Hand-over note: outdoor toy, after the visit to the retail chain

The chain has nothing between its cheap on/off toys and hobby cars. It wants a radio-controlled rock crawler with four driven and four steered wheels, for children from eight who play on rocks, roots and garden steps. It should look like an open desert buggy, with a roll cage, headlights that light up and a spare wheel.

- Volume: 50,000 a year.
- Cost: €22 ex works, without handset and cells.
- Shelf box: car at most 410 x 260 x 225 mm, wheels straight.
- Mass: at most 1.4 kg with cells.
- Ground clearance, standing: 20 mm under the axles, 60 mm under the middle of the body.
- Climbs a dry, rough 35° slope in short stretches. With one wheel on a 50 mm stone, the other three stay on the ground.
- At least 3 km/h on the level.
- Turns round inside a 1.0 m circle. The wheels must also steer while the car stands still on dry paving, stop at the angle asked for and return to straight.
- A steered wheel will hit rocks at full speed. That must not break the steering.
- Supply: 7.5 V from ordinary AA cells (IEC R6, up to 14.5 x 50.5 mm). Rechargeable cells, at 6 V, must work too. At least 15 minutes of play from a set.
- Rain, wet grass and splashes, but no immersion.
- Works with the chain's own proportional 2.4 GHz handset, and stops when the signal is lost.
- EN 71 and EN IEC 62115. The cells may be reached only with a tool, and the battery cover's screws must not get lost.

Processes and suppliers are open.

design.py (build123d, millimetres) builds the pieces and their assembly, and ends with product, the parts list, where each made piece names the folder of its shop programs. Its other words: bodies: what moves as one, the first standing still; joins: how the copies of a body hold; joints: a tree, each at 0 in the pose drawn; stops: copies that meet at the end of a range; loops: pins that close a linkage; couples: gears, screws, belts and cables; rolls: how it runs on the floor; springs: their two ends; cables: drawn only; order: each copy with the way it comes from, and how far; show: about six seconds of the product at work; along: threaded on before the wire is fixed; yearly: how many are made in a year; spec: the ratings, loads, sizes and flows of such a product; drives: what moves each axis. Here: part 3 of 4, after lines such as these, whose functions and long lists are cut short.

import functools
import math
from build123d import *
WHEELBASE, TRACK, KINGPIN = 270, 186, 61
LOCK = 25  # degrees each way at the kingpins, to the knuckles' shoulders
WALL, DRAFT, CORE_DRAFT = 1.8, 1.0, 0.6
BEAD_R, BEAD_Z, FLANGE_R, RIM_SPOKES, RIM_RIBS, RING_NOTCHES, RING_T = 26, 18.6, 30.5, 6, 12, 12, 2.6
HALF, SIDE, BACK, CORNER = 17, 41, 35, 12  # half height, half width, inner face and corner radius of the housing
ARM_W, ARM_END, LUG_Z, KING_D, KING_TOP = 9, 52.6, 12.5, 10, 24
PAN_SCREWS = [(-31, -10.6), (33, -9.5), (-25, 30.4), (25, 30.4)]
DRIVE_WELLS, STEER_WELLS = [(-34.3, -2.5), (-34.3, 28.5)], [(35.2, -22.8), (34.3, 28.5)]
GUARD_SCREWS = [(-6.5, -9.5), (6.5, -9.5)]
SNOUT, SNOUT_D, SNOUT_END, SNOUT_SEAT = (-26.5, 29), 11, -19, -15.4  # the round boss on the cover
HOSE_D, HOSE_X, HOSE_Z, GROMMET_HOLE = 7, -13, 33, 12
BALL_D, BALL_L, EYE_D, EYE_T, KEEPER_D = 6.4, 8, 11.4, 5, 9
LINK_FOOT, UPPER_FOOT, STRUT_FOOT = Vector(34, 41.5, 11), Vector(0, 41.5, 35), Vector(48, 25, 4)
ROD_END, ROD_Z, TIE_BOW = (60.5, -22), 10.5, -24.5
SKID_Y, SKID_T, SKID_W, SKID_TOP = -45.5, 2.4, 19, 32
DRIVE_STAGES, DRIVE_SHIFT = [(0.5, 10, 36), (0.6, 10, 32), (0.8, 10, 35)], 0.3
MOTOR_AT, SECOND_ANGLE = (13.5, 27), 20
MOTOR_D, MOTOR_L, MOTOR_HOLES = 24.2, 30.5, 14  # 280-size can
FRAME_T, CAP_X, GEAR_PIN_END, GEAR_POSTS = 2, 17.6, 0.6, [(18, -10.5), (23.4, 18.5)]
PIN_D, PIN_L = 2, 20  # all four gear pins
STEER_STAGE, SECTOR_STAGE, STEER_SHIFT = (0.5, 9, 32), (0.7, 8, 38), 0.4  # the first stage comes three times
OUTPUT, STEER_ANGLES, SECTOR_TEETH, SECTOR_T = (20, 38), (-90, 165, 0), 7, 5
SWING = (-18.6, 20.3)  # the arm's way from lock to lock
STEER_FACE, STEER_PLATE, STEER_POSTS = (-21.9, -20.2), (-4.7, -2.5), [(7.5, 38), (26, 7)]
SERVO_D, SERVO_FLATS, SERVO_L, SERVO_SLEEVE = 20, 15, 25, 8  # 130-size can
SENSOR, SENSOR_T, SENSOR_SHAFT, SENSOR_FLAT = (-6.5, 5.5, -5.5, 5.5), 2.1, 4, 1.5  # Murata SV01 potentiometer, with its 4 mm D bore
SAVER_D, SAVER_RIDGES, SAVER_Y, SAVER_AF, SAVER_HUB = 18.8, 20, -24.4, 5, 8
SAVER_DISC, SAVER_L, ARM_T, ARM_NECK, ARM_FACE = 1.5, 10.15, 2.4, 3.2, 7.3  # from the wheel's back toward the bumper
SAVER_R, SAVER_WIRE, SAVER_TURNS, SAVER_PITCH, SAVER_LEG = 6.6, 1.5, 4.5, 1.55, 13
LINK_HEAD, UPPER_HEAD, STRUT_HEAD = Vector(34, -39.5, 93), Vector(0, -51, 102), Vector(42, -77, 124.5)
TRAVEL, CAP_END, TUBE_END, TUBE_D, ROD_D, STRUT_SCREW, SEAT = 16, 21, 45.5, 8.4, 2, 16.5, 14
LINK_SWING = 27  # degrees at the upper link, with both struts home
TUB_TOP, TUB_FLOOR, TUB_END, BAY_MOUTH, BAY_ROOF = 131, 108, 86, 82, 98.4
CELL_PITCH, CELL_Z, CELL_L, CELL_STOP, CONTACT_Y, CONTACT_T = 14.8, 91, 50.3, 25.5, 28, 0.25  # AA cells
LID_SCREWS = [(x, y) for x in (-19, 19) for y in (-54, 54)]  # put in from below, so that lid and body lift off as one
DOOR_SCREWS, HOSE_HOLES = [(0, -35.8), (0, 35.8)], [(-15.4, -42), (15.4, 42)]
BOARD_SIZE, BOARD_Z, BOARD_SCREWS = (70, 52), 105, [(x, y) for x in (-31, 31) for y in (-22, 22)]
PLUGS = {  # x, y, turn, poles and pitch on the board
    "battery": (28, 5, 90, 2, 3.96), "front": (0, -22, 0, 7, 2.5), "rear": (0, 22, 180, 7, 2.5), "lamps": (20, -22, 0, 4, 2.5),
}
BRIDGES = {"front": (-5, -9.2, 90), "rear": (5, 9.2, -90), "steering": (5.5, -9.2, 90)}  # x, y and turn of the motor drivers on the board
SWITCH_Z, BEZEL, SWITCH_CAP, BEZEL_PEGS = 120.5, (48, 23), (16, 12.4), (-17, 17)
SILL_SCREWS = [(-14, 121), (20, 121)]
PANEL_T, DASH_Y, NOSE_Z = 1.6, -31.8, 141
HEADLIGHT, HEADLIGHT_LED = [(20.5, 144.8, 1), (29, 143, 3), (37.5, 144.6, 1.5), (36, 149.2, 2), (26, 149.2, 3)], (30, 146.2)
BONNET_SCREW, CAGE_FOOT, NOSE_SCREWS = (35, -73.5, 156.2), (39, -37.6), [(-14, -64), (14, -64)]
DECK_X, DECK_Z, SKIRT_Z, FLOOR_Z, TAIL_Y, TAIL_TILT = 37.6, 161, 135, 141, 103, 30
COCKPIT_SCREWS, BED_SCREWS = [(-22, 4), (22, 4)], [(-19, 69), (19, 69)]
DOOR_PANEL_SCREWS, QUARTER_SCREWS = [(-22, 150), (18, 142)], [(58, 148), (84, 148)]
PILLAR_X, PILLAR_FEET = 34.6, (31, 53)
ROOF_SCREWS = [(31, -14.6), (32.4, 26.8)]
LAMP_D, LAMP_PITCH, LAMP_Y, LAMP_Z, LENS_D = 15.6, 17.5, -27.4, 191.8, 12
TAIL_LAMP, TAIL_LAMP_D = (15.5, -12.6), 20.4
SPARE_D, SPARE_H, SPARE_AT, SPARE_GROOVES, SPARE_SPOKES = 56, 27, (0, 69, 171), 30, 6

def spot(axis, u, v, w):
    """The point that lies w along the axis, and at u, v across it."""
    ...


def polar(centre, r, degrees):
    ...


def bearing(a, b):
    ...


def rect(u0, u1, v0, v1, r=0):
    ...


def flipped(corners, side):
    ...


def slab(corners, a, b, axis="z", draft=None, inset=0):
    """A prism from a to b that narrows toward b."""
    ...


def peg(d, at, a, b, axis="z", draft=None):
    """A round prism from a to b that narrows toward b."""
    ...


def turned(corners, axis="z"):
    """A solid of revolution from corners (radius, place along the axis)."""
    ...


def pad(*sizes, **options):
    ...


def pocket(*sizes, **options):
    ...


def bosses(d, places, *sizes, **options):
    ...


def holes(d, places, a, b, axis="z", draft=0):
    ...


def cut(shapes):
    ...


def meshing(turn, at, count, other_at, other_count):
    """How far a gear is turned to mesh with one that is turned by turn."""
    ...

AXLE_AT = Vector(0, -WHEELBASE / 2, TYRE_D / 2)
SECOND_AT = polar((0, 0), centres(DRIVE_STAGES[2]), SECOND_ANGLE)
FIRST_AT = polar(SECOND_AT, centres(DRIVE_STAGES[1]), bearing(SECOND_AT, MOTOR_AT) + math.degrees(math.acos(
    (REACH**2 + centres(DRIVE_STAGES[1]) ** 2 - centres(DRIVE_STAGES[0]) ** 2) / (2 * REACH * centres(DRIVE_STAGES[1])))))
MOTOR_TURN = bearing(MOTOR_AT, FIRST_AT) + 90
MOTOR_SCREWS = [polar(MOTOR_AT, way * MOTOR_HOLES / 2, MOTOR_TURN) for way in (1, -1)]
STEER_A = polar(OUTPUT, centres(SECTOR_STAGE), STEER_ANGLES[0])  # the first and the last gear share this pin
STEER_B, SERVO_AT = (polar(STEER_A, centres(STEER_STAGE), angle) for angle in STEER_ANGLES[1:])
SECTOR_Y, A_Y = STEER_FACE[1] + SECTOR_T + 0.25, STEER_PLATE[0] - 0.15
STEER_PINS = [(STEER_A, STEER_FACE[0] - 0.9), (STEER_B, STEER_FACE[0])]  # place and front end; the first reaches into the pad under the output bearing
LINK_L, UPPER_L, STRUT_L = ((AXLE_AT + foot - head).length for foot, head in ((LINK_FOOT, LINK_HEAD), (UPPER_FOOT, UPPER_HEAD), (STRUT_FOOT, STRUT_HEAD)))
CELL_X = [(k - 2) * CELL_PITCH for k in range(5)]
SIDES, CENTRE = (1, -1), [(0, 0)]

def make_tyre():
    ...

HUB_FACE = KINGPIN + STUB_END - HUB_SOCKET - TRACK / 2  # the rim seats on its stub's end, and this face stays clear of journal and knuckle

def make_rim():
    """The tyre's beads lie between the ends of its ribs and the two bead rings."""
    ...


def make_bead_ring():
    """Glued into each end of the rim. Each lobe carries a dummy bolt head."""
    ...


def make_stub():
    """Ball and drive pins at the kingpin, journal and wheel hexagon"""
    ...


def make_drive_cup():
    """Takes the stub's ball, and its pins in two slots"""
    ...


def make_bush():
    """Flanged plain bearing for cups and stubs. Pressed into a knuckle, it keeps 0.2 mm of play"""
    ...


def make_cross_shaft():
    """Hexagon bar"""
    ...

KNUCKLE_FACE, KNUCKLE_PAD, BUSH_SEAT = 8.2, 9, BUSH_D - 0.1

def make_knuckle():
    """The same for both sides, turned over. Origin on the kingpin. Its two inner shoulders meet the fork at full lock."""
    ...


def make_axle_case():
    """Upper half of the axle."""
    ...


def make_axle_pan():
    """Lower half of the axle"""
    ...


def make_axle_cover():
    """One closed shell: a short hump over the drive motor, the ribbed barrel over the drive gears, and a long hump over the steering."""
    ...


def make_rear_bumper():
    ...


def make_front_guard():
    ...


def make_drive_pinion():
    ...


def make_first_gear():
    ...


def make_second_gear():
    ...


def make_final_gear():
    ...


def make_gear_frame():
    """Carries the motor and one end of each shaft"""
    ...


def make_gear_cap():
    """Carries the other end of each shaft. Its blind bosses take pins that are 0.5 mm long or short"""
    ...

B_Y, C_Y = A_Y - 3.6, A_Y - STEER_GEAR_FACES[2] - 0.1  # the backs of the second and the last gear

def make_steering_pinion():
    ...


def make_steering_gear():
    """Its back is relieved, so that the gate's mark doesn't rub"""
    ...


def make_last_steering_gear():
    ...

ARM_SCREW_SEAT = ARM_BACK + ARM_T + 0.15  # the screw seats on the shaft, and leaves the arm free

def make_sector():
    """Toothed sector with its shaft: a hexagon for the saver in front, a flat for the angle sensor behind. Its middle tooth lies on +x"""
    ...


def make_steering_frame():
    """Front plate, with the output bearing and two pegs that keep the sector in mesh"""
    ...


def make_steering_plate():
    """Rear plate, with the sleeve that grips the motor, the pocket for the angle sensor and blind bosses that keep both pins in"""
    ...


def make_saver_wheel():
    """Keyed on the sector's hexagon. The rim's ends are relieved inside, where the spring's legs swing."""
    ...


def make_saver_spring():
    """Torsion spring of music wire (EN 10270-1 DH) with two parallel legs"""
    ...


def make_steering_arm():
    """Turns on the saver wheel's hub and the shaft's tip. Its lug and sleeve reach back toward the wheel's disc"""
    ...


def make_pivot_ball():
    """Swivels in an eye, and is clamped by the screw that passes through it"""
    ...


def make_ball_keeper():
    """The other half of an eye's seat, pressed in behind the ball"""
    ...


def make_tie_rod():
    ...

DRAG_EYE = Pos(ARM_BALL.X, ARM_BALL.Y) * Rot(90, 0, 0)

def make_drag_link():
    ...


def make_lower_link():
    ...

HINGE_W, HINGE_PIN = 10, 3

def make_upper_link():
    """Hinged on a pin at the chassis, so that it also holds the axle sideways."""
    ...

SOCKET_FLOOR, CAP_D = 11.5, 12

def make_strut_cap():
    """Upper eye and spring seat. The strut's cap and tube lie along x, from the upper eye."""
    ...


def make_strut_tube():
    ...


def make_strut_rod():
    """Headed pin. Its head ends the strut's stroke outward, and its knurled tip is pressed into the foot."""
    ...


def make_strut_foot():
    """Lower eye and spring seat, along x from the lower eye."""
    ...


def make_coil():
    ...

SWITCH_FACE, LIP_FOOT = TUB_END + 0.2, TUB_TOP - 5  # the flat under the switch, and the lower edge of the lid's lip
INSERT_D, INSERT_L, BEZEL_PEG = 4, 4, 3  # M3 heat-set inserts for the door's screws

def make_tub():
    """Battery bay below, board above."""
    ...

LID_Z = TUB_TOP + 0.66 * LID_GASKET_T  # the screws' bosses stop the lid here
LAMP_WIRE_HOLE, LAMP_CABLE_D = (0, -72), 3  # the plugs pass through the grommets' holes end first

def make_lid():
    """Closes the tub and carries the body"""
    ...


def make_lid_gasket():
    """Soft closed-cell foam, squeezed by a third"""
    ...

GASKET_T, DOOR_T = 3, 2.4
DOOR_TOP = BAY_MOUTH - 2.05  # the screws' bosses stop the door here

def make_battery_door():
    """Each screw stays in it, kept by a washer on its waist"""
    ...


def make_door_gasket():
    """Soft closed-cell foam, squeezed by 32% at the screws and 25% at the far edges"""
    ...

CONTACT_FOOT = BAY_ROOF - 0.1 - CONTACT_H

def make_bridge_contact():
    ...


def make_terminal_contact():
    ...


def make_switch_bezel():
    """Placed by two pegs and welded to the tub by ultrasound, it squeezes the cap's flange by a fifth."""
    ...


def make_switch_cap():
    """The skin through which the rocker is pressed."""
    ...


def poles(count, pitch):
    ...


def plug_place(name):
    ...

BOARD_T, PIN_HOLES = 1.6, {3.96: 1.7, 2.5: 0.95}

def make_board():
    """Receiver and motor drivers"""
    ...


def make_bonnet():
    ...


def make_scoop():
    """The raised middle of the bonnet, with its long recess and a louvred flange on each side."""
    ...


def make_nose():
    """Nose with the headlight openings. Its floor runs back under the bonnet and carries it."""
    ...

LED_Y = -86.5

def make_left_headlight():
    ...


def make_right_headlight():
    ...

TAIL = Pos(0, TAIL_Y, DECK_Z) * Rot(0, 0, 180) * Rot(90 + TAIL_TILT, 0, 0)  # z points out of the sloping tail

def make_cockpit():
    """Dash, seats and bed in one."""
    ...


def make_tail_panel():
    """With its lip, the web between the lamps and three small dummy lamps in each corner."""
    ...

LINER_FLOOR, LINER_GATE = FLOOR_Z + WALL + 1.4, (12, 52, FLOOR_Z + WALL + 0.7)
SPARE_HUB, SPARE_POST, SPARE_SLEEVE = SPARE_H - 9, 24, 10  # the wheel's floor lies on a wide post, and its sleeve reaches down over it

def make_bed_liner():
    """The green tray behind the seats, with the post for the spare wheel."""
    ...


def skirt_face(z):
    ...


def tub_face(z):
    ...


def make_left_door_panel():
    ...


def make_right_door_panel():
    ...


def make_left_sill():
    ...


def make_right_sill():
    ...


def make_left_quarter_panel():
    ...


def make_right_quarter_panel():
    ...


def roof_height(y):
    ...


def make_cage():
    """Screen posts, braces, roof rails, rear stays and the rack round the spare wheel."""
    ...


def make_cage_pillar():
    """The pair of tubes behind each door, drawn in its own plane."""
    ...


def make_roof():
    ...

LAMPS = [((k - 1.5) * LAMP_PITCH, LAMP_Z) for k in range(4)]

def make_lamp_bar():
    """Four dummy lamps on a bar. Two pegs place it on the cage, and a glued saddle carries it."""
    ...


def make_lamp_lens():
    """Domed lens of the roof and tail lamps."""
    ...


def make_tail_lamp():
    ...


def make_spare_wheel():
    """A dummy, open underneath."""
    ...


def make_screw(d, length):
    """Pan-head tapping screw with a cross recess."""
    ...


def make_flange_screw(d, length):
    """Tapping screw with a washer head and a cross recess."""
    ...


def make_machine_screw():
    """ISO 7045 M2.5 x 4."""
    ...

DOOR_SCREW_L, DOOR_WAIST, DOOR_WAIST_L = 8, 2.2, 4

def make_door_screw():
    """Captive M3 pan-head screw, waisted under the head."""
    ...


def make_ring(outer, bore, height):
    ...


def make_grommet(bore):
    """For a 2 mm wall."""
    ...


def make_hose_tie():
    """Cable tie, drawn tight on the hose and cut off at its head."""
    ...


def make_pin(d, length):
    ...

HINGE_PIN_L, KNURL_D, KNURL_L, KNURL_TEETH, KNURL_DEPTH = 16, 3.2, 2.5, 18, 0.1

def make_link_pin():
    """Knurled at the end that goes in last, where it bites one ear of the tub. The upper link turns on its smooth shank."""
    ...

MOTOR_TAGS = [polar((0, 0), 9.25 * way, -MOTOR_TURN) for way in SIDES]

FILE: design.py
def make_drive_motor():
    with BuildPart() as motor:
        add(turned([(0, -MOTOR_L - 2), (4.25, -MOTOR_L - 2), (4.25, -MOTOR_L), (MOTOR_D / 2, -MOTOR_L), (MOTOR_D / 2, 0, 0.8), (3.175, 0), (3.175, 1.6), (0, 1.6)]))
        add([slab(rect(9.1, 9.4, -1.45, 1.45), -MOTOR_L, -MOTOR_L - 5, draft=0).moved(Rot(0, 0, bearing((0, 0), at))) for at in MOTOR_TAGS])
        holes(2.5, [(s * MOTOR_HOLES / 2, 0) for s in SIDES], 0, -3)
        holes(2.04, CENTRE, 2, -MOTOR_L)
        holes(5, CENTRE, -2, -6.1)
    return motor.part


def make_rotor(out, inside):
    """A motor's shaft."""
    with BuildPart() as rotor:
        bosses(2, CENTRE, out, -inside, draft=0)
        bosses(4.8, CENTRE, -2.1, -6, draft=0)
    return rotor.part


SERVO_TAGS = [(-4, -6), (4, -6)]


def make_steering_motor():
    with BuildPart() as motor:
        bosses(SERVO_D, CENTRE, 0, -SERVO_L, draft=0)
        add(slab(rect(-11, 11, -SERVO_FLATS / 2, SERVO_FLATS / 2), 0, -SERVO_L, draft=0), mode=Mode.INTERSECT)
        bosses(6, CENTRE, 0, 1.6)
        bosses(10, CENTRE, -SERVO_L, -SERVO_L - 2)
        for x, y in SERVO_TAGS:
            pad(rect(x - 1, x + 1, y - 0.15, y + 0.15), -SERVO_L, -SERVO_L - 3)
        holes(2.04, CENTRE, 2, -SERVO_L)
        holes(5, CENTRE, -2, -6.1)
    return motor.part


SENSOR_TAGS = [(SENSOR[0] - 2, v) for v in (-3, 0, 3)]


def make_angle_sensor():
    """The potentiometer's case, with its three tags."""
    with BuildPart() as case:
        pad(rect(*SENSOR), 0, -SENSOR_T)
        for u, v in SENSOR_TAGS:
            pad(rect(u - 0.5, SENSOR[0], v - 0.5, v + 0.5), 0.3 - SENSOR_T, -SENSOR_T)
        holes(6.1, CENTRE, 0, -SENSOR_T)
        holes(8.1, CENTRE, -0.65, 0.65 - SENSOR_T)
    return case.part


def make_angle_sensor_rotor():
    with BuildPart() as rotor:
        bosses(6, CENTRE, 0, -SENSOR_T)
        bosses(8, CENTRE, -0.7, 0.7 - SENSOR_T)
        cut(peg(SENSOR_SHAFT, (0, 0), 0, -SENSOR_T) & slab(rect(-3, 3, -3, SENSOR_FLAT), 0, -SENSOR_T))
    return rotor.part


def make_cell():
    with BuildPart() as cell:
        add(turned([(0, 0), (6.75, 0), (7.15, 0.5), (7.15, 48.6), (6.75, 49.1), (2.55, 49.1), (2.55, CELL_L), (0, CELL_L)]))
    return cell.part


def make_led():
    with BuildPart() as led:
        add(turned([(0, 0), (1.9, 0), (1.9, 1), (1.5, 1), (1.5, 5.16, 1.4), (0, 5.16)]))
        for s in SIDES:
            pad(rect(s * 1, s * 1.5, -0.25, 0.25), 0, -4, draft=0)
    return led.part


SOCKET_BASE, PLUG_TOP = 3.2, {3.96: 16.5, 2.5: 9.8}


def make_socket(count, pitch):
    """Pin header with a locking wall, which also keys the plug."""
    half, pin, wall = count * pitch / 2, 0.14 * pitch, 0.72 * pitch
    with BuildPart() as socket:
        pad(rect(-half, half, -wall - 1, wall), 0, SOCKET_BASE, draft=0)
        pad([(-wall - 1, 0), (-wall, 0), (-wall, 7.6), (0.4 - wall, 7.8), (-wall, 9.4), (-wall - 1, 9.4)], pitch / 2 - half, half - pitch / 2, "x", 0)
        for x, y in poles(count, pitch):
            pad(rect(x - pin, x + pin, -pin, pin), -3.4, 10.9, draft=0)
    return socket.part


def make_plug(count, pitch):
    half, pin, wall = count * pitch / 2, 0.14 * pitch + 0.02, 0.72 * pitch - 0.5
    with BuildPart() as plug:
        pad(rect(-half, half, -wall, wall), SOCKET_BASE, PLUG_TOP[pitch], draft=0)
        pad([(-wall, 5.4), (-wall - 0.45, 7.4), (-wall, 7.5)], -half, half, "x", 0)
        for x, y in poles(count, pitch):
            pocket(rect(x - pin, x + pin, -pin, pin), SOCKET_BASE, 11.4, draft=0)
    return plug.part


def make_shrouded_socket(count, pitch):
    """JST XH header. Two windows in one wall key the plug and take its barbs."""
    half = (count - 1) * pitch / 2
    with BuildPart() as socket:
        pad(rect(-half - 2.45, half + 2.45, -3.4, 2.35), 0, 7, draft=0)
        pocket(rect(-half - 1.6, half + 1.6, -2.6, 1.55), 2, 7, draft=0)
        for s in SIDES:
            pocket(rect(s * half - 0.7, s * half + 0.7, 1, 3), 2, 5.2, draft=0)
        for x, y in poles(count, pitch):
            pad(rect(x - 0.32, x + 0.32, -0.32, 0.32), -3.4, 6.2, draft=0)
    return socket.part


def make_shrouded_plug(count, pitch):
    half, top = (count - 1) * pitch / 2, PLUG_TOP[pitch]
    with BuildPart() as plug:
        pad(rect(-half - 1.55, half + 1.55, -2.55, 1.5), 2, top, draft=0)
        pad(rect(-half - 2.4, half + 2.4, -3.3, 2.3), top - 0.9, top)
        for s in SIDES:
            pad([(1.5, 3), (1.95, 5), (1.5, 5.1)], s * half - 0.5, s * half + 0.5, "x", 0)
        for x, y in poles(count, pitch):
            pocket(rect(x - 0.34, x + 0.34, -0.34, 0.34), 2, 6.8, draft=0)
    return plug.part


def make_motor_driver():
    """HTSSOP-16, with its cooling pad on the board"""
    with BuildPart() as chip:
        pad(rect(-2.2, 2.2, -2.5, 2.5), 0, 1.1)
        for y, _ in poles(8, 0.65):
            for s in SIDES:
                pad(flipped([(2.1, 0.5), (2.4, 0.5), (2.5, 0), (3.2, 0), (3.2, 0.15), (2.65, 0.15), (2.55, 0.65), (2.1, 0.65)], s), y - 0.12, y + 0.12, "y")
    return chip.part


def make_switch():
    """KCD11 rocker switch, from the panel's face."""
    with BuildPart() as switch:
        pad(rect(-7.5, 7.5, -5.25, 5.25), 0, 1.8)
        pad(rect(-6.65, 6.65, -4.35, 4.35), 0, -11, draft=0)
        pad([(-5.2, 1.8), (5.2, 1.8), (5.2, 4.8), (0, 3.2), (-5.2, 2.8)], -3.4, 3.4, "y", 0)
        for s in SIDES:
            pad(rect(s * 2.3, s * 2.8, -1.8, 1.8), -11, -17, draft=0)
            pad([(s * 6.6, -5), (s * 7.1, -2.8), (s * 7.1, -2.3), (s * 6.6, -2.3)], -2, 2, "y", 0)
    return switch.part


# Where the pieces sit

X, Y, Z = Vector(1, 0, 0), Vector(0, 1, 0), Vector(0, 0, 1)
ENDS = [Location(), Rot(0, 0, 180)]  # the rear end is the front end, turned half a turn
AXLES = [end * Pos(AXLE_AT) for end in ENDS]


def facing(point, way, across=None):
    return Plane(point, across or (Y if abs(way.X) > 0.9 else X), way).location


def geared(axis, at, w, turn):
    """A gear's place: the drive's point along x, the steering's toward the bumper."""
    return facing(spot(axis, *at, w), X if axis == "x" else -Y, spot(axis, *polar((0, 0), 1, turn), 0))


def mirrored(point, side):
    return Vector(side * point.X, point.Y, point.Z)


def spanning(a, b, side=1):
    """The place of a piece that runs along its x from a to b, with its eyes facing outward."""
    way = (b - a).normalized()
    return facing(a, (X - way * way.X).normalized() * side, way)


def on_axles(*places):
    return [axle * place for axle in AXLES for place in places]


def at_ends(*places):
    return [end * place for end in ENDS for place in places]


SECOND_TURN = meshing(0, (0, 0), DRIVE_STAGES[2][2], SECOND_AT, DRIVE_STAGES[2][1])
FIRST_TURN = meshing(SECOND_TURN, SECOND_AT, DRIVE_STAGES[1][2], FIRST_AT, DRIVE_STAGES[1][1])
PINION_TURN = meshing(FIRST_TURN, FIRST_AT, DRIVE_STAGES[0][2], MOTOR_AT, DRIVE_STAGES[0][1])
C_TURN = meshing(STEER_ANGLES[0], OUTPUT, SECTOR_STAGE[2], STEER_A, SECTOR_STAGE[1])
B_TURN = meshing(C_TURN, STEER_A, STEER_STAGE[2], STEER_B, STEER_STAGE[1])
A_TURN = meshing(B_TURN, STEER_B, STEER_STAGE[2], STEER_A, STEER_STAGE[1])
SERVO_TURN = meshing(A_TURN, STEER_A, STEER_STAGE[2], SERVO_AT, STEER_STAGE[1])
MOTOR_PLACE, SERVO_PLACE, SENSOR_PLACE = geared("x", MOTOR_AT, 0, MOTOR_TURN), geared("y", SERVO_AT, STEER_PLATE[1], -90), geared("y", OUTPUT, STEER_PLATE[1], 0)
SAVER_PLACE = geared("y", OUTPUT, SAVER_Y, 0)
SPRING_PLACE = SAVER_PLACE * Pos(0, 0, SAVER_DISC + SAVER_WIRE / 2 + 0.08)
HOSE_ENDS = [Pos(*HOSE_HOLES[0], TUB_FLOOR + WALL / 2), facing(AXLE_AT + spot("y", HOSE_X, HOSE_Z, BACK - 1.1), -Y)]  # z points inward
KNUCKLES = [Pos(s * KINGPIN, 0, 0) * Rot(0, 90 - 90 * s, 0) for s in SIDES]
STRUT_ENDS = [(mirrored(STRUT_HEAD, s), mirrored(AXLE_AT + STRUT_FOOT, s), s) for s in SIDES]
STRUTS = [spanning(*ends) for ends in STRUT_ENDS]
LINKS = [spanning(mirrored(LINK_HEAD, s), mirrored(AXLE_AT + LINK_FOOT, s), s) for s in SIDES]
UPPER_LINK, TIE_ROD, DRAG_LINK = spanning(UPPER_HEAD, AXLE_AT + UPPER_FOOT), Pos(AXLE_AT - Z * ROD_Z), Pos(AXLE_AT + Z * ROD_Z)
PIVOTS = {  # each eye of the front end, and the way from its post to its screw's head
    **{f"link {end} {k}": (LINKS[k] * Pos(along, 0, 0), X * s) for end, along in (("head", 0), ("foot", LINK_L)) for k, s in enumerate(SIDES)},
    **{f"strut {end} {k}": (STRUTS[k] * Pos(along, 0, 0), X * s) for end, along in (("head", 0), ("foot", STRUT_L)) for k, s in enumerate(SIDES)},
    **{f"tie {k}": (TIE_ROD * Pos(s * ROD_END[0], ROD_END[1]), -Z) for k, s in enumerate(SIDES)},
    "upper foot": (UPPER_LINK * Pos(UPPER_L, 0, 0), -X),
    "drag knuckle": (DRAG_LINK * Pos(-ROD_END[0], ROD_END[1]), Z),
    "drag arm": (DRAG_LINK * DRAG_EYE, -Y),
}
TAIL_LAMPS = [TAIL * Pos(s * TAIL_LAMP[0], TAIL_LAMP[1], WALL) for s in SIDES]
ON_BOARD = {name: Pos(0, 0, BOARD_Z) * plug_place(name) for name in PLUGS}
PANEL_SCREWS = [(s, at, face(at[1])) for places, face in ((DOOR_PANEL_SCREWS, skirt_face), (QUARTER_SCREWS, skirt_face), (SILL_SCREWS, tub_face)) for s in SIDES for at in places]

if __name__ == "__main__":
    tyre, rim, bead_ring, stub, cup, bush, cross_shaft, knuckle = make_tyre(), make_rim(), make_bead_ring(), make_stub(), make_drive_cup(), make_bush(), make_cross_shaft(), make_knuckle()
    case, pan, cover = make_axle_case(), make_axle_pan(), make_axle_cover()
    gear_frame, gear_cap, drive_pinion, first_gear, second_gear, final_gear = make_gear_frame(), make_gear_cap(), make_drive_pinion(), make_first_gear(), make_second_gear(), make_final_gear()
    steering_frame, steering_plate, steering_pinion, steering_gear, sector = make_steering_frame(), make_steering_plate(), make_steering_pinion(), make_steering_gear(), make_sector()
    last_steering_gear, angle_sensor, angle_sensor_rotor = make_last_steering_gear(), make_angle_sensor(), make_angle_sensor_rotor()
    saver_wheel, saver_spring, steering_arm, tie_rod, drag_link = make_saver_wheel(), make_saver_spring(), make_steering_arm(), make_tie_rod(), make_drag_link()
    pivot_ball, ball_keeper, lower_link, upper_link = make_pivot_ball(), make_ball_keeper(), make_lower_link(), make_upper_link()
    strut_cap, strut_tube, strut_rod, strut_foot, coil = make_strut_cap(), make_strut_tube(), make_strut_rod(), make_strut_foot(), make_coil()

    bridge_contact, terminal_contact, cage_pillar, lamp_lens, tail_lamp = make_bridge_contact(), make_terminal_contact(), make_cage_pillar(), make_lamp_lens(), make_tail_lamp()
    drive_motor, drive_rotor, steering_motor, steering_rotor, cell, led = make_drive_motor(), make_rotor(12, MOTOR_L - 1), make_steering_motor(), make_rotor(8, SERVO_L - 1), make_cell(), make_led()
    screw, small_screw, long_screw, motor_screw = make_screw(2.6, 8), make_screw(2.2, 6.5), make_screw(2.2, 9.5), make_machine_screw()
    pivot_screw, arm_screw, snout_screw, strut_screw = make_flange_screw(2.6, 14), make_flange_screw(2.2, 8), make_screw(2.6, 16), make_screw(2.2, 13)
    door_screw, door_washer, door_insert = make_door_screw(), make_ring(5.5, DOOR_WAIST - 0.04, 0.5), make_ring(INSERT_D, 3, -INSERT_L)
    grommet, hose_tie, motor_driver = make_grommet(HOSE_D), make_hose_tie(), make_motor_driver()
    axle_socket, axle_plug = make_shrouded_socket(*PLUGS["front"][3:]), make_shrouded_plug(*PLUGS["front"][3:])
    gear_pin, hinge_pin = make_pin(PIN_D, PIN_L), make_link_pin()

    assembly = Compound(children=[
        Location() * make_tub(),  # Tub-1
        Location() * make_lid(),  # Lid-1
        Pos(0, 0, TUB_TOP) * make_lid_gasket(),  # Lid gasket-1
        Pos(*LAMP_WIRE_HOLE, LID_Z + WALL / 2) * make_grommet(LAMP_CABLE_D),  # Lamp grommet-1
        *[p * grommet for p in at_ends(*HOSE_ENDS)],  # Hose grommet
        *[p * Pos(0, 0, 2.5) * Rot(0, 0, 90) * hose_tie for p in at_ends(*HOSE_ENDS)],  # Hose tie
        Location() * make_battery_door(),  # Battery door-1
        Pos(0, 0, DOOR_TOP) * make_door_gasket(),  # Door gasket-1
        *[p * bridge_contact for p in at_ends(*(facing((x * CELL_PITCH, CONTACT_Y, CONTACT_FOOT), -Y) for x in (-1.5, 0.5)))],  # Bridge contact
        *[p * terminal_contact for p in at_ends(facing((CELL_X[4], CONTACT_Y, CONTACT_FOOT), -Y))],  # Terminal contact
        *[facing((x, -(-1) ** k * CELL_L / 2, CELL_Z), Y * (-1) ** k) * cell for k, x in enumerate(CELL_X)],  # Cell
        Pos(0, 0, BOARD_Z) * make_board(),  # Board-1
        *[Pos(x, y, BOARD_Z + BOARD_T) * Rot(0, 0, turn) * motor_driver for x, y, turn in BRIDGES.values()],  # Motor driver
        ON_BOARD["battery"] * make_socket(*PLUGS["battery"][3:]),  # Battery socket-1
        ON_BOARD["battery"] * make_plug(*PLUGS["battery"][3:]),  # Battery plug-1
        ON_BOARD["lamps"] * make_shrouded_socket(*PLUGS["lamps"][3:]),  # Lamp socket-1
        ON_BOARD["lamps"] * make_shrouded_plug(*PLUGS["lamps"][3:]),  # Lamp plug-1
        *[ON_BOARD[end] * axle_socket for end in ("front", "rear")],  # Axle socket
        *[ON_BOARD[end] * axle_plug for end in ("front", "rear")],  # Axle plug
        facing((0, SWITCH_FACE, SWITCH_Z), Y) * make_switch(),  # Power switch-1
        Location() * make_switch_cap(),  # Switch cap-1
        Location() * make_switch_bezel(),  # Switch bezel-1
        *[Pos(*at, BOARD_Z + BOARD_T) * small_screw for at in BOARD_SCREWS],  # Board screw
        *[facing((*at, TUB_TOP - WALL), -Z) * screw for at in LID_SCREWS],  # Lid screw
        *[facing((*at, DOOR_TOP - DOOR_T), -Z) * door_screw for at in DOOR_SCREWS],  # Door screw
        *[Pos(*at, DOOR_TOP) * door_washer for at in DOOR_SCREWS],  # Door washer
        *[facing((*at, BAY_MOUTH), -Z) * door_insert for at in DOOR_SCREWS],  # Door insert
        *[p * pan for p in AXLES],  # Axle pan
        *[p * case for p in AXLES],  # Axle case
        *[p * cover for p in AXLES],  # Axle cover
        AXLES[0] * make_front_guard(),  # Front guard-1
        AXLES[1] * make_rear_bumper(),  # Rear bumper-1
        *[p * screw for p in on_axles(*(facing((*at, -WALL), -Z) for at in PAN_SCREWS))],  # Pan screw
        *[p * screw for p in on_axles(*(Pos(*at, HALF + WALL) for at in DRIVE_WELLS + STEER_WELLS))],  # Cover screw
        *[p * snout_screw for p in on_axles(facing(spot("y", *SNOUT, SNOUT_SEAT), -Y))],  # Snout screw
        *[p * screw for p in on_axles(*(facing((*at, -HALF - SKID_T), -Z) for at in GUARD_SCREWS))],  # Bumper screw
        *[p * gear_frame for p in AXLES],  # Gear frame
        *[p * gear_cap for p in AXLES],  # Gear cap
        *[p * screw for p in on_axles(*(geared("x", at, CAP_X + WALL, 0) for at in GEAR_POSTS), *(facing(spot("y", *at, STEER_PLATE[1]), Y) for at in STEER_POSTS))],  # Gearbox screw
        *[p * gear_pin for p in on_axles(*(geared("x", at, GEAR_PIN_END, 0) for at in (FIRST_AT, SECOND_AT)))],  # Gear pin
        *[p * drive_motor for p in on_axles(MOTOR_PLACE)],  # Drive motor
        *[p * drive_rotor for p in on_axles(MOTOR_PLACE)],  # Drive motor rotor
        *[p * motor_screw for p in on_axles(*(geared("x", at, FRAME_T, 0) for at in MOTOR_SCREWS))],  # Motor screw
        *[p * drive_pinion for p in on_axles(geared("x", MOTOR_AT, 0, PINION_TURN))],  # Drive pinion
        *[p * first_gear for p in on_axles(geared("x", FIRST_AT, 0, FIRST_TURN))],  # First gear
        *[p * second_gear for p in on_axles(geared("x", SECOND_AT, 0, SECOND_TURN))],  # Second gear
        *[p * final_gear for p in on_axles(geared("x", (0, 0), 0, 0))],  # Final gear
        *[p * cross_shaft for p in AXLES],  # Cross shaft
        *[p * cup for p in on_axles(*(facing(X * s * KINGPIN, X * s) for s in SIDES))],  # Drive cup
        *[p * bush for p in on_axles(*(p for s in SIDES for p in (facing(X * s * (ARM_END + 0.02), X * -s), facing(X * s * (KINGPIN + KNUCKLE_FACE), X * s))))],  # Bush
        *[p * knuckle for p in on_axles(*KNUCKLES)],  # Knuckle
        *[p * stub for p in on_axles(*KNUCKLES)],  # Stub
        *[p * rim for p in on_axles(*(facing(X * s * TRACK / 2, X * s) for s in SIDES))],  # Rim
        *[p * bead_ring for p in on_axles(*(facing(X * s * (TRACK / 2 + way * BEAD_Z), X * s * way) for s in SIDES for way in SIDES))],  # Bead ring
        *[Pos(p.position) * Rot(0, 90, 0) * tyre for p in on_axles(*(Pos(s * TRACK / 2, 0, 0) for s in SIDES))],  # Tyre
        *[p * screw for p in on_axles(*(facing(X * s * (TRACK / 2 + HUB_FACE + 10), X * s) for s in SIDES))],  # Wheel screw
        *[p * steering_frame for p in AXLES],  # Steering frame
        *[p * steering_plate for p in AXLES],  # Steering plate
        *[p * gear_pin for p in on_axles(*(geared("y", at, front + PIN_L, 0) for at, front in STEER_PINS))],  # Steering pin
        *[p * steering_motor for p in on_axles(SERVO_PLACE)],  # Steering motor
        *[p * steering_rotor for p in on_axles(SERVO_PLACE)],  # Steering motor rotor
        *[p * steering_pinion for p in on_axles(geared("y", SERVO_AT, STEER_PLATE[1], SERVO_TURN))],  # Steering pinion
        *[p * steering_gear for p in on_axles(geared("y", STEER_A, A_Y, A_TURN), geared("y", STEER_B, B_Y, B_TURN))],  # Steering gear
        *[p * last_steering_gear for p in on_axles(geared("y", STEER_A, C_Y, C_TURN))],  # Last steering gear
        *[p * sector for p in on_axles(geared("y", OUTPUT, SECTOR_Y, STEER_ANGLES[0]))],  # Sector
        *[p * angle_sensor for p in on_axles(SENSOR_PLACE)],  # Angle sensor
        *[p * angle_sensor_rotor for p in on_axles(SENSOR_PLACE)],  # Angle sensor rotor
        *[p * saver_wheel for p in on_axles(SAVER_PLACE)],  # Saver wheel
        *[p * saver_spring for p in on_axles(SPRING_PLACE)],  # Saver spring
        *[p * steering_arm for p in on_axles(SAVER_PLACE)],  # Steering arm
        *[p * arm_screw for p in on_axles(SAVER_PLACE * Pos(0, 0, ARM_SCREW_SEAT))],  # Arm screw
        *[p * tie_rod for p in at_ends(TIE_ROD)],  # Tie rod
        *[p * drag_link for p in at_ends(DRAG_LINK)],  # Drag link
        *[p * pivot_ball for p in at_ends(*(facing(eye.position, way) for eye, way in PIVOTS.values()))],  # Pivot ball
        *[p * ball_keeper for p in at_ends(*(eye for eye, way in PIVOTS.values()))],  # Ball keeper
        *[p * pivot_screw for p in at_ends(*(facing(eye.position + way * (BALL_L / 2), way) for eye, way in PIVOTS.values()))],  # Pivot screw
        *[p * lower_link for p in at_ends(*LINKS)],  # Lower link
        *[p * upper_link for p in at_ends(UPPER_LINK)],  # Upper link
        *[p * hinge_pin for p in at_ends(facing(UPPER_HEAD - X * HINGE_PIN_L / 2, X))],  # Link pin
        *[p * strut_cap for p in at_ends(*STRUTS)],  # Strut cap
        *[p * strut_tube for p in at_ends(*STRUTS)],  # Strut tube
        *[p * Pos(STRUT_SCREW, 0, CAP_D / 2) * strut_screw for p in at_ends(*STRUTS)],  # Strut screw
        *[p * facing(X * (TUBE_END - 3), X) * strut_rod for p in at_ends(*STRUTS)],  # Strut rod
        *[p * Pos(STRUT_L, 0, 0) * Rot(0, 0, 180) * strut_foot for p in at_ends(*STRUTS)],  # Strut foot
        *[p * facing(X * CAP_END, X) * coil for p in at_ends(*STRUTS)],  # Coil spring
        Location() * make_cockpit(),  # Cockpit-1
        TAIL * make_tail_panel(),  # Tail panel-1
        Location() * make_bed_liner(),  # Bed liner-1
        Location() * make_nose(),  # Nose-1
        Location() * make_bonnet(),  # Bonnet-1
        Location() * make_scoop(),  # Scoop-1
        Location() * make_left_headlight(),  # Left headlight-1
        Location() * make_right_headlight(),  # Right headlight-1
        *[facing((s * HEADLIGHT_LED[0], LED_Y + 1, HEADLIGHT_LED[1]), -Y) * led for s in SIDES],  # LED
        Location() * make_left_door_panel(),  # Left door panel-1
        Location() * make_right_door_panel(),  # Right door panel-1
        Location() * make_left_quarter_panel(),  # Left quarter panel-1
        Location() * make_right_quarter_panel(),  # Right quarter panel-1
        Location() * make_left_sill(),  # Left sill-1
        Location() * make_right_sill(),  # Right sill-1
        Location() * make_cage(),  # Cage-1
        *[Pos(s * PILLAR_X, 0, 0) * cage_pillar for s in SIDES],  # Cage pillar
        Location() * make_roof(),  # Roof-1
        Location() * make_lamp_bar(),  # Lamp bar-1
        *[p * lamp_lens for p in [*(facing((x, LAMP_Y + 1.4, z), -Y) for x, z in LAMPS), *(p * Pos(0, 0, 1.5) for p in TAIL_LAMPS)]],  # Lamp lens
        *[p * tail_lamp for p in TAIL_LAMPS],  # Tail lamp
        Pos(SPARE_AT) * make_spare_wheel(),  # Spare wheel-1
        *[Pos(*at, z) * screw for places, z in ((NOSE_SCREWS, NOSE_Z + WALL), (COCKPIT_SCREWS, FLOOR_Z + WALL), (BED_SCREWS, LINER_FLOOR), ([SPARE_AT[:2]], SPARE_AT[2] + SPARE_HUB + 2)) for at in places],  # Body screw
        *[Pos(flipped([BONNET_SCREW], s)[0]) * long_screw for s in SIDES],  # Bonnet screw
        *[Pos(s * x, y, roof_height(y) - 0.3) * small_screw for x, y in ROOF_SCREWS for s in SIDES],  # Roof screw
        *[facing(spot("x", *at, s * (face + 1.4)), X * s) * small_screw for s, at, face in PANEL_SCREWS],  # Panel screw
    ])


# The product

BLACK, GREEN, POM = "#1c1c1e plastic", "#82cc1e plastic", "acetal (POM)"
MADE = {
    ("ABS", BLACK): "Tub, Lid, Battery door, Switch bezel, Axle pan, Axle case, Axle cover, Strut tube, "
                    "Rim, Cockpit, Tail panel, Left quarter panel, Right quarter panel, Cage, Cage pillar, Spare wheel",
    ("ABS", "#3a3c44 plastic"): "Nose",
    ("ABS", GREEN): "Bead ring, Bed liner, Bonnet, Left door panel, Right door panel, Roof",
    ("ABS", "white plastic"): "Left sill, Right sill",
    ("ABS", "chrome"): "Scoop, Tail lamp",
    ("ABS", "#66686c paint"): "Lamp bar",
    ("PC", "clear"): "Left headlight, Right headlight, Lamp lens",
    ("PP", BLACK): "Front guard, Rear bumper",
    ("PA6", BLACK): "Knuckle, Drive cup, Gear frame, Gear cap, Strut cap, Steering frame, Steering plate, Ball keeper, Tie rod, Drag link, Lower link, Upper link, Strut foot",
    ("PA6", "white plastic"): "Drive pinion, Second gear, Steering pinion, Last steering gear",
    (POM, "white plastic"): "First gear, Final gear, Steering gear, Sector",
    (POM, BLACK): "Bush, Pivot ball, Steering arm",
    ("PA6-GF30", BLACK): "Saver wheel",
    ("TPE", "black rubber"): "Tyre",
    ("silicone", "#b8b6b0 plastic"): "Switch cap",
    ("foam", "black rubber"): "Door gasket, Lid gasket",
    ("zinc", "zinc"): "Stub",
    ("stainless steel 303", "stainless steel"): "Cross shaft",
    ("cold-heading steel C10C", "nickel"): "Strut rod",
    ("spring steel", "zinc steel"): "Saver spring",
    ("spring steel", "#82cc1e paint"): "Coil spring",
    ("stainless spring steel 301", "nickel"): "Bridge contact, Terminal contact",
    ("FR4", "green"): "Board",
}
pieces = {name: {"folder": name.lower().replace(" ", "_"), "material": material, "finish": finish} for (material, finish), names in MADE.items() for name in names.split(", ")}
for name in ("Bridge contact", "Terminal contact", "Saver spring"):
    pieces[name]["flexible"] = True
for size, names in {"2.6x8": "Lid, Pan, Cover, Bumper, Gearbox, Wheel, Body", "2.6x16": "Snout", "2.2x6.5": "Board, Roof, Panel", "2.2x9.5": "Bonnet", "2.2x13": "Strut"}.items():
    pieces |= {f"{name} screw": {"bought": f"TAPPING {size}"} for name in names.split(", ")}
for name, d, length in (("Pivot screw", 2.6, 14), ("Arm screw", 2.2, 8)):
    pieces[name] = {"bought": f"washer-head tapping screw {d}x{length}", "material": "steel", "finish": "#55555a paint", "threads": [{"male": True, "d": d, "pitch": -0.45 * d, "from": [0, 0, 0], "to": [0, 0, -length]}]}
for name, socket, plug in (("Battery", "JST B2P-VH", "JST VHR-2N"), ("Axle", "JST B7B-XH-A", "JST XHP-7"), ("Lamp", "JST B4B-XH-A", "JST XHP-4")):
    pieces[f"{name} socket"] = {"bought": f"header socket {socket}", "material": "PA6", "finish": "white plastic"}
    pieces[f"{name} plug"] = {"bought": f"crimp plug {plug}", "material": "PA6", "finish": "white plastic"}
DRIVE_MOTOR = "brushed DC motor 280, 6 V, 10800 rpm, 24 mN m stall, knurled shaft, with 100 nF suppression capacitor"
STEERING_MOTOR = "brushed DC motor 130, 6 V, 13000 rpm, 4.8 mN m stall, knurled shaft, with 100 nF suppression capacitor"
ANGLE_SENSOR = "rotary position sensor Murata SV01L103, hollow-shaft potentiometer 10 k"
pieces |= {
    "Motor screw": {"bought": "ISO7045 M2.5x4"},  # with a locking patch
    **dict.fromkeys(("Gear pin", "Steering pin"), {"bought": f"ISO2338 {PIN_D}x{PIN_L}", "material": "stainless steel 303", "finish": "stainless steel"}),
    "Door screw": {"bought": "captive pan-head screw M3x8, waisted", "material": "stainless steel 304", "finish": "stainless steel",
                   "threads": [{"male": True, "d": 3, "pitch": 0.5, "from": [0, 0, -DOOR_WAIST_L], "to": [0, 0, -DOOR_SCREW_L]}]},
    "Door washer": {"bought": "push-on nylon retaining washer for M3 screws", "material": "PA6", "finish": "white plastic", "flexible": True},
    "Door insert": {"bought": f"INSERT M3x{INSERT_L}"},
    "Link pin": {"bought": f"knurled hinge pin {HINGE_PIN}x{HINGE_PIN_L}, smooth shank, straight knurl {KNURL_D} x {KNURL_L} at one end", "material": "stainless steel 303", "finish": "stainless steel"},
    "Hose grommet": {"bought": "rubber grommet 6.4 x 12 x 14, groove 2", "material": "rubber", "finish": "black rubber"},
    "Lamp grommet": {"bought": "rubber grommet 2.5 x 12 x 14, groove 2", "material": "rubber", "finish": "black rubber"},
    "Hose tie": {"bought": "cable tie 2.5 x 100", "material": "PA6", "finish": "black plastic", "flexible": True},
    "Motor driver": {"bought": "dual H-bridge chip DRV8411PWP", "finish": "black plastic", "grams": 0.1},
    "Angle sensor": {"bought": ANGLE_SENSOR, "material": "PA6", "finish": "black plastic", "grams": 0.3},
    "Angle sensor rotor": {"bought": ANGLE_SENSOR, "material": "PA6", "finish": "white plastic", "grams": 0.1},
    "Cell": {"bought": "CELL AA", "grams": 23},
    "LED": {"bought": "LED 3", "finish": "clear"},
    "Power switch": {"bought": "rocker switch KCD11, 12 V 6 A", "material": "PA6", "finish": "black plastic", "grams": 2},
    "Drive motor": {"bought": DRIVE_MOTOR, "material": "steel", "finish": "zinc steel", "grams": 40.5,
                    "threads": [{"male": False, "d": 2.5, "pitch": 0.45, "from": [s * MOTOR_HOLES / 2, 0, 0], "to": [s * MOTOR_HOLES / 2, 0, -3]} for s in SIDES]},
    "Drive motor rotor": {"bought": DRIVE_MOTOR, "material": "steel", "finish": "steel", "grams": 1.5},
    "Steering motor": {"bought": STEERING_MOTOR, "material": "steel", "finish": "zinc steel", "grams": 16.3},
    "Steering motor rotor": {"bought": STEERING_MOTOR, "material": "steel", "finish": "steel", "grams": 1.2},
}

bodies, joins, joints, loops, couples, stops, springs, drives, wheels, cables = {"chassis": ["Tub-1"]}, [], [], [], [], [], [], [], [], []


def put(copies, way=None, travel=15):
    return {"put": copies if isinstance(copies, list) else [copies], **({"from": way, "travel": travel} if way else {})}


def tied(copy):
    return {"put": [copy], "in_place": "tied"}


def group(name, *steps):
    return {"group": name, "steps": list(steps)}


def numbers(name, first, last):
    return [f"{name}-{k}" for k in range(first, last + 1)]


def running_gear(e, end):
    """Enters one end's axle, links and struts in the lists above, and gives the steps that build them."""
    way = lambda v: Vector(v).rotate(Axis.Z, 180 * e)
    on_axle = lambda v: way(AXLE_AT + Vector(v))
    x, y = way(X), way(Y)
    one = lambda name: f"{name}-{e + 1}"
    every = lambda name, count: numbers(name, e * count + 1, e * count + count)
    pair = lambda name, k: every(name, 2)[k]
    of_pivot = lambda name, key: every(name, len(PIVOTS))[list(PIVOTS).index(key)]
    pivot = lambda key: [of_pivot("Pivot ball", key), of_pivot("Pivot screw", key)]
    keepers = lambda *keys: [of_pivot("Ball keeper", key) for key in keys]
    centre = lambda key: way(PIVOTS[key][0].position)
    axle, bushes = f"{end} axle", every("Bush", 4)
    swivel = {"tilt": [-30, 30], "lean": [-30, 30], "turn": [-20, 20]}  # an eye turns freely about its screw, and 20 degrees across it
    grommets, ties = every("Hose grommet", 2), every("Hose tie", 2)
    level = lambda still: dict.fromkeys((f"{end} {name}" for name in (still, "left strut", "right strut")), 0)

    def joint(name, kind, on, copies, at, axis, moves=None, **more):
        bodies[moves or f"{end} {name}"] = copies
        joints.append({"name": f"{end} {name}", "type": kind, "on": on, "moves": moves or f"{end} {name}", "at": at, "axis": axis, **more})

    def mesh(follows, drive, stage, between):
        couples.append({"follows": f"{end} {follows}", "drive": f"{end} {drive}", "ratio": -stage[2] / stage[1], "between": between})

    def balls(copy, *keys):
        joins.extend([keeper, copy, "press"] for keeper in keepers(*keys))
        return [put(of_pivot(name, key), way(PIVOTS[key][0].z_axis.direction), 10) for key in keys for name in ("Pivot ball", "Ball keeper")]

    def with_balls(name, copy, *keys):
        return group(f"{end} {name}", put(copy), *balls(copy, *keys))

    def screwed(*keys):
        return [put(pivot(key)[-1], way(PIVOTS[key][1]), 16) for key in keys]

    joint("upper link", "hinge", "chassis", [one("Upper link"), *keepers("upper foot")], way(UPPER_HEAD), -x, range=[0, LINK_SWING])
    joint("axle", "ball", f"{end} upper link", [
        *map(one, ("Axle case", "Axle pan", "Axle cover", "Snout screw", "Gear frame", "Gear cap", "Drive motor", "Steering frame", "Steering plate", "Steering motor", "Angle sensor")),
        ("Front guard-1", "Rear bumper-1")[e], *every("Pan screw", 4), *every("Cover screw", 4), *every("Bumper screw", 2), *every("Gearbox screw", 4), *every("Gear pin", 2), *every("Motor screw", 2),
        *every("Steering pin", 2), *bushes[::2], grommets[1], ties[1], *(c for key in PIVOTS if "foot" in key for c in pivot(key))], centre("upper foot"), y, range=swivel)
    joint("drive", "hinge", axle, [one("Final gear"), one("Cross shaft"), *every("Drive cup", 2)], on_axle((14, 0, 0)), X)
    joint("second gear", "hinge", axle, [one("Second gear")], on_axle((10, *SECOND_AT)), X)
    joint("first gear", "hinge", axle, [one("First gear")], on_axle((6, *FIRST_AT)), X)
    joint("drive rotor", "hinge", axle, [one("Drive motor rotor"), one("Drive pinion")], on_axle((0, *MOTOR_AT)), X)
    mesh("second gear", "drive", DRIVE_STAGES[2], [one("Second gear"), one("Final gear")])
    mesh("first gear", "second gear", DRIVE_STAGES[1], [one("First gear"), one("Second gear")])
    mesh("drive rotor", "first gear", DRIVE_STAGES[0], [one("Drive pinion"), one("First gear")])
    joint("steering", "hinge", axle, [*map(one, ("Sector", "Angle sensor rotor", "Saver wheel", "Saver spring", "Arm screw"))], on_axle(spot("y", *OUTPUT, STEER_FACE[0])), y, range=list(SWING), after=level("saver"))
    joint("saver", "hinge", f"{end} steering", [one("Steering arm"), *pivot("drag arm")], on_axle(spot("y", *OUTPUT, SAVER_Y - SAVER_L)), y, range=list(SWING), after=level("steering"))
    joint("steering gear C", "hinge", axle, [one("Last steering gear")], on_axle(spot("y", *STEER_A, C_Y - 4)), y)
    joint("steering gear B", "hinge", axle, [pair("Steering gear", 1)], on_axle(spot("y", *STEER_B, B_Y - 3)), y)
    joint("steering gear A", "hinge", axle, [pair("Steering gear", 0)], on_axle(spot("y", *STEER_A, A_Y - 3)), y)
    joint("steering rotor", "hinge", axle, [one("Steering motor rotor"), one("Steering pinion")], on_axle(spot("y", *SERVO_AT, STEER_PLATE[1])), y)
    mesh("steering gear C", "steering", SECTOR_STAGE, [one("Last steering gear"), one("Sector")])
    mesh("steering gear B", "steering gear C", STEER_STAGE, [pair("Steering gear", 1), one("Last steering gear")])
    mesh("steering gear A", "steering gear B", STEER_STAGE, every("Steering gear", 2))
    mesh("steering rotor", "steering gear A", STEER_STAGE, [one("Steering pinion"), pair("Steering gear", 0)])
    # The bridge's limit of 2.67 A gives 0.4 N m. On alkaline cells two axles that stall together get 2.1 A and 0.32 N m each.
    drives.append({"joint": f"{end} {('left', 'right')[e]} wheel", "by": [one("Drive motor"), one("Drive motor rotor")], "rated": 0.1, "peak": 0.4, "speed": 1600})
    drives.append({"joint": f"{end} steering", "by": [one("Steering motor"), one("Steering motor rotor")], "rated": 0.1, "peak": 0.3, "speed": 350})
    tips = [(SPRING_PLACE * Pos(s * SAVER_R, -SAVER_LEG, z)).position for s, z in ((1, 0), (-1, SAVER_PITCH * SAVER_TURNS))]
    springs.append({"copy": one("Saver spring"), "from": [f"{end} steering", on_axle(tips[0])], "to": [f"{end} saver", on_axle(tips[1])], "window": True})

    names, aside, hung = [("left", "right"), ("right", "left")][e], [], []
    for k, (s, side) in enumerate(zip(SIDES, names)):
        out, head, foot = x * s, centre(f"strut head {k}"), centre(f"strut foot {k}")
        along, knuckle, rings = (foot - head).normalized(), f"{end} {side} knuckle", every("Bead ring", 4)[2 * k:2 * k + 2]
        joint(f"{side} kingpin", "hinge", axle, [pair("Knuckle", k), bushes[2 * k + 1], *pivot(f"tie {k}"), *(pivot("drag knuckle") if k else [])], on_axle(X * s * KINGPIN), Z, knuckle, range=[-LOCK, LOCK], after=level("saver"))
        joint(f"{side} wheel", "hinge", knuckle, [*(pair(name, k) for name in ("Stub", "Rim", "Tyre", "Wheel screw")), *rings], on_axle(X * s * (KINGPIN + 12)), X)
        couples.append({"follows": f"{end} drive", "drive": f"{end} {side} wheel", "ratio": 1, "between": [pair("Drive cup", k), pair("Stub", k)]})  # at lock the pins lead and lag by 3 degrees
        wheels.append([f"{end} {side} wheel", pair("Tyre", k)])
        joint(f"{side} link", "ball", "chassis", [pair("Lower link", k), *keepers(f"link head {k}", f"link foot {k}")], centre(f"link head {k}"), (centre(f"link foot {k}") - centre(f"link head {k}")).normalized(), range=swivel)
        joint(f"{side} strut eye", "ball", "chassis", [pair(name, k) for name in ("Strut cap", "Strut tube", "Strut screw", "Coil spring")] + keepers(f"strut head {k}"), head, along, range=swivel)
        joint(f"{side} strut", "slide", f"{end} {side} strut eye", [pair("Strut rod", k), pair("Strut foot", k), *keepers(f"strut foot {k}")], head + along * TUBE_END, -along, range=[0, TRAVEL],
              lifted=True)
        loops.append({"between": [f"{end} {side} link", axle], "at": centre(f"link foot {k}"), "type": "ball"})
        loops.append({"between": [f"{end} {side} strut", axle], "at": foot, "type": "ball"})
        stops.extend({"joint": f"{end} {side} kingpin", "at": lock, "between": [pair("Knuckle", k), one("Axle case")]} for lock in (-LOCK, LOCK))
        stops.append({"joint": f"{end} {side} strut", "at": 0, "between": [pair("Strut rod", k), pair("Strut tube", k)]})
        stops.append({"joint": f"{end} {side} strut", "at": TRAVEL, "between": [pair("Strut foot", k), pair("Strut tube", k)]})
        springs.append({"copy": pair("Coil spring", k), "from": [f"{end} {side} strut eye", head + along * CAP_END], "to": [f"{end} {side} strut", foot - along * SEAT]})
        joins.extend([[bushes[2 * k + 1], pair("Knuckle", k), "press"], [pair("Drive cup", k), one("Cross shaft"), "press"], [pair("Strut rod", k), pair("Strut foot", k), "press"], *([ring, pair("Rim", k), "glue"] for ring in [*rings, pair("Tyre", k)]),
                      [pair("Gear pin", k), one("Gear frame"), "press"], [pair("Steering pin", k), one("Steering frame"), "press"]])
        aside += [
            group(f"{end} {side} cup", put(pair("Drive cup", k)), put(bushes[2 * k], -out)),
            group(knuckle, put(pair("Knuckle", k)), put(bushes[2 * k + 1], -out, 30), put(pair("Stub", k), -out, 40)),
            group(f"{end} {side} wheel", put(pair("Rim", k)), put(pair("Tyre", k), out, 50), put(rings[0], out), put(rings[1], -out)),
            with_balls(f"{side} link", pair("Lower link", k), f"link head {k}", f"link foot {k}"),
            group(f"{end} {side} strut", put(pair("Strut tube", k)), put(pair("Strut rod", k), -along, 65), put(pair("Strut cap", k), -along), put(pair("Strut screw", k), way(STRUTS[k].z_axis.direction)),
                  put(pair("Coil spring", k), along, 55), put(pair("Strut foot", k), along), *balls(pair("Strut cap", k), f"strut head {k}"), *balls(pair("Strut foot", k), f"strut foot {k}")),
        ]
        hung += [put(f"@{end} {side} link", out, 40), *screwed(f"link head {k}", f"link foot {k}"), put(f"@{end} {side} strut", out, 30), *screwed(f"strut head {k}", f"strut foot {k}"),
                 put(f"@{end} {side} wheel", out, 30), put(pair("Wheel screw", k), out, 35)]
    joint("tie rod", "ball", f"{end} {names[0]} knuckle", [one("Tie rod"), *keepers("tie 0", "tie 1")], centre("tie 0"), x, range=swivel)
    joint("drag link", "ball", f"{end} saver", [one("Drag link"), *keepers("drag arm", "drag knuckle")], centre("drag arm"), (centre("drag arm") - centre("drag knuckle")).normalized(), range=swivel)
    loops.append({"between": [f"{end} tie rod", f"{end} {names[1]} knuckle"], "at": centre("tie 1"), "type": "ball"})
    loops.append({"between": [f"{end} drag link", f"{end} {names[1]} knuckle"], "at": centre("drag knuckle"), "type": "ball"})
    joins.extend([[one("Drive pinion"), one("Drive motor rotor"), "press"], [one("Steering pinion"), one("Steering motor rotor"), "press"], [one("Steering motor"), one("Steering plate"), "press"],
                  [one("Link pin"), "Tub-1", "press"], [grommets[0], "Tub-1", "snap"]])
    return [
        *aside,
        with_balls("tie rod", one("Tie rod"), "tie 0", "tie 1"), with_balls("drag link", one("Drag link"), "drag arm", "drag knuckle"), with_balls("upper link", one("Upper link"), "upper foot"),
        group(f"{end} drive train", put(one("Gear frame")), put(every("Gear pin", 2), x, 25), put([one("Drive motor"), one("Drive motor rotor")], -x), put(every("Motor screw", 2), x),
              *(put(one(name), x, 25) for name in ("Drive pinion", "First gear", "Second gear", "Final gear", "Gear cap")), put(every("Gearbox screw", 4)[:2], x), put(one("Cross shaft"), x, 80),
              *(put(f"@{end} {side} {part}", x * s, 25) for part in ("cup", "knuckle") for s, side in zip(SIDES, names))),
        group(f"{end} steering motor", put(one("Steering plate")), put([one("Steering motor"), one("Steering motor rotor")], y, 25), put(one("Steering pinion"), -y)),
        group(f"{end} steering gear", put(one("Steering frame")), put(every("Steering pin", 2), y), put(one("Sector"), y, 25), put(one("Last steering gear"), y, 25), put(pair("Steering gear", 1), y, 20),
              put(pair("Steering gear", 0), y), put(f"@{end} steering motor", y), put(every("Gearbox screw", 4)[2:], y, 35), put([one("Angle sensor"), one("Angle sensor rotor")], y, 35)),
        group(axle, put(one("Axle pan")), put(f"@{end} drive train", Z, 30), put(one("Axle case"), Z, 45), put(every("Pan screw", 4), -Z, 25), put(f"@{end} steering gear", Z, 45),
              put(f"@{end} upper link", -x, 20), *screwed("upper foot"), put(grommets[1], Z), tied(ties[1]),
              put(one("Axle cover"), Z, 35), put(every("Cover screw", 4), Z, 40), put(one("Snout screw"), -y, 25),
              put(one("Saver wheel"), -y), put(one("Saver spring"), -y), put(one("Steering arm"), -y), put(one("Arm screw"), -y),
              put(f"@{end} tie rod", -Z), *screwed("tie 0", "tie 1"), put(f"@{end} drag link", -y, 30), *screwed("drag arm", "drag knuckle"),
              put(("Front guard-1", "Rear bumper-1")[e], -y, 40), put(every("Bumper screw", 2), -Z)),
        put(f"@{axle}", -Z, 40), put(one("Link pin"), x, 50), put(grommets[0], -Z), tied(ties[0]), *hung,
    ]


def panels(names, screws):
    """The steps that put on side panels, left and right, and their screws."""
    return [step for side, s in zip(("Left", "Right"), SIDES) for step in (
        *(put(f"{side} {name}-1", X * s) for name in names),
        put([f"Panel screw-{k + 1}" for k, (way, at, _) in enumerate(PANEL_SCREWS) if way == s and at in screws], X * s))]


SOCKETS, DRIVERS = ["Battery socket-1", "Lamp socket-1", "Axle socket-1", "Axle socket-2"], numbers("Motor driver", 1, len(BRIDGES))

order = [
    put("Tub-1"), put(numbers("Door insert", 1, 2), -Z), put(numbers("Bridge contact", 1, 4) + numbers("Terminal contact", 1, 2), -Z, 25),
    put("Power switch-1", Y, 25), put("Switch cap-1", Y), put("Switch bezel-1", Y),
    group("board", put("Board-1"), put(DRIVERS + SOCKETS, Z)), put("@board", Z, 30), put(numbers("Board screw", 1, 4), Z, 35),
    *running_gear(0, "front"), *running_gear(1, "rear"),
    put([socket.replace("socket", "plug") for socket in SOCKETS], Z, 25),
    *(group(f"{side} headlight", put(f"{side.title()} headlight-1"), put(f"LED-{k + 1}", Y)) for k, side in enumerate(("left", "right"))),
    group("nose", put("Nose-1"), put(["@left headlight"], -Y, 25), put(["@right headlight"], -Y, 25)),
    group("tail", put("Tail panel-1"), put(numbers("Tail lamp", 1, 2), TAIL.z_axis.direction), put(numbers("Lamp lens", 5, 6), TAIL.z_axis.direction)),
    group("lamp bar", put("Lamp bar-1"), put(numbers("Lamp lens", 1, 4), -Y)),
    group("body", put("Lid-1"), put("Lid gasket-1", -Z), put("Lamp grommet-1", -Z),
          put("@nose", Z), put(numbers("Body screw", 1, 2), Z), put("Cockpit-1", Z, 30), put("Bed liner-1", Z, 25), put(numbers("Body screw", 3, 6), Z, 30), put("@tail", Y),
          put("Bonnet-1", Z, 30), put(numbers("Bonnet screw", 1, 2), Z), put("Scoop-1", Z),
          put(numbers("Cage pillar", 1, 2), Z), put("Cage-1", Z, 35), put("@lamp bar", -Y), put("Roof-1", Z), put(numbers("Roof screw", 1, 4), Z),
          put("Spare wheel-1", Z, 30), put("Body screw-7", Z), *panels(("door panel", "quarter panel"), DOOR_PANEL_SCREWS + QUARTER_SCREWS)),
    *panels(("sill",), SILL_SCREWS), put("@body", Z, 40), put(numbers("Lid screw", 1, 4), -Z, 35),
    *(put(cell, -Z, 20) for cell in numbers("Cell", 1, 5)),
    group("door", put("Battery door-1"), put("Door gasket-1", Z), put(numbers("Door screw", 1, 2), -Z), put(numbers("Door washer", 1, 2), Z)), put("@door", -Z),
]
joins += [
    *([part, "Board-1", "solder"] for part in DRIVERS + SOCKETS), *([socket.replace("socket", "plug"), socket, "snap"] for socket in SOCKETS),
    ["Switch bezel-1", "Tub-1", "weld"], *([f"Door insert-{k}", "Tub-1", "press"] for k in (1, 2)), *([f"Door washer-{k}", f"Door screw-{k}", "press"] for k in (1, 2)),
    ["Power switch-1", "Tub-1", "snap"], ["Scoop-1", "Bonnet-1", "glue"], ["Cage-1", "Nose-1", "glue"], ["Cage-1", "Cockpit-1", "glue"], ["Lamp bar-1", "Cage-1", "glue"],
    ["Lamp grommet-1", "Lid-1", "snap"], *([contact, "Tub-1", "glue"] for contact in numbers("Bridge contact", 1, 4) + numbers("Terminal contact", 1, 2)),
    *([pillar, other, "glue"] for pillar in numbers("Cage pillar", 1, 2) for other in ("Cockpit-1", "Cage-1")), *([lamp, "Tail panel-1", "glue"] for lamp in numbers("Tail lamp", 1, 2)), ["Tail panel-1", "Cockpit-1", "glue"],
    *([lens, holder, "glue"] for lens, holder in zip(numbers("Lamp lens", 1, 6), ["Lamp bar-1"] * 4 + numbers("Tail lamp", 1, 2))),
    *(join for k, side in enumerate(("Left", "Right")) for join in ([f"{side} headlight-1", "Nose-1", "glue"], [f"LED-{k + 1}", f"{side} headlight-1", "glue"])),
]


def lead(d, colour, corners, end=None):
    """A wire through corners (x, y, z) or (x, y, z, radius). Past the tub, one end's wires move with its upper link and then with its axle."""
    points = [Vector(*tuple(c)[:3]) for c in corners]
    ways = [(b - a).normalized() for a, b in zip(points, points[1:])]
    through = [(points[0], ways[0])]
    for corner, p, a, b in zip(corners[1:], points[1:], ways, ways[1:]):
        run = (*corner, 3.1 * d)[3] * a.cross(b).length / (1 + a.dot(b))
        through += [(p - a * run, a), (p + b * run, b)]
    turn = lambda v: v.rotate(Axis.Z, 180 * (end == "rear"))
    body = lambda p: "chassis" if not end or p.Y > HOSE_HOLES[0][1] - 5 else f"{end} upper link" if p.Y > AXLE_AT.Y + 50 else f"{end} axle"
    cables.append({"d": d, "finish": colour, "through": [[body(p), turn(p), turn(way)] for p, way in [*through, (points[-1], ways[-1])]]})


def from_plug(name, pole, z):
    """Where a wire leaves its plug, and the corner above it."""
    top = (ON_BOARD[name] * Pos(*poles(*PLUGS[name][3:])[pole], PLUG_TOP[PLUGS[name][4]])).position
    return [top, (top.X, top.Y, z)]


def down_hose(u, v):
    """The corners of the hose's sagging loop, or of a wire that lies u across it and v above its middle.
    It is 80 mm long between the grommets, and keeps a radius of three diameters with both struts home."""
    (x, y), rise = HOSE_HOLES[0], math.radians(HOSE_RISE)
    mouth = AXLE_AT + Vector(HOSE_X + u, BACK + 4.6 + v * math.tan(rise / 2), HOSE_Z + v)
    return [(x + u, y - v, mouth.Z - (y - v - mouth.Y) * math.tan(rise), HOSE_R - v), (*mouth, HOSE_R + v)]


def in_axle(*corners):
    return [AXLE_AT + Vector(c) for c in corners]
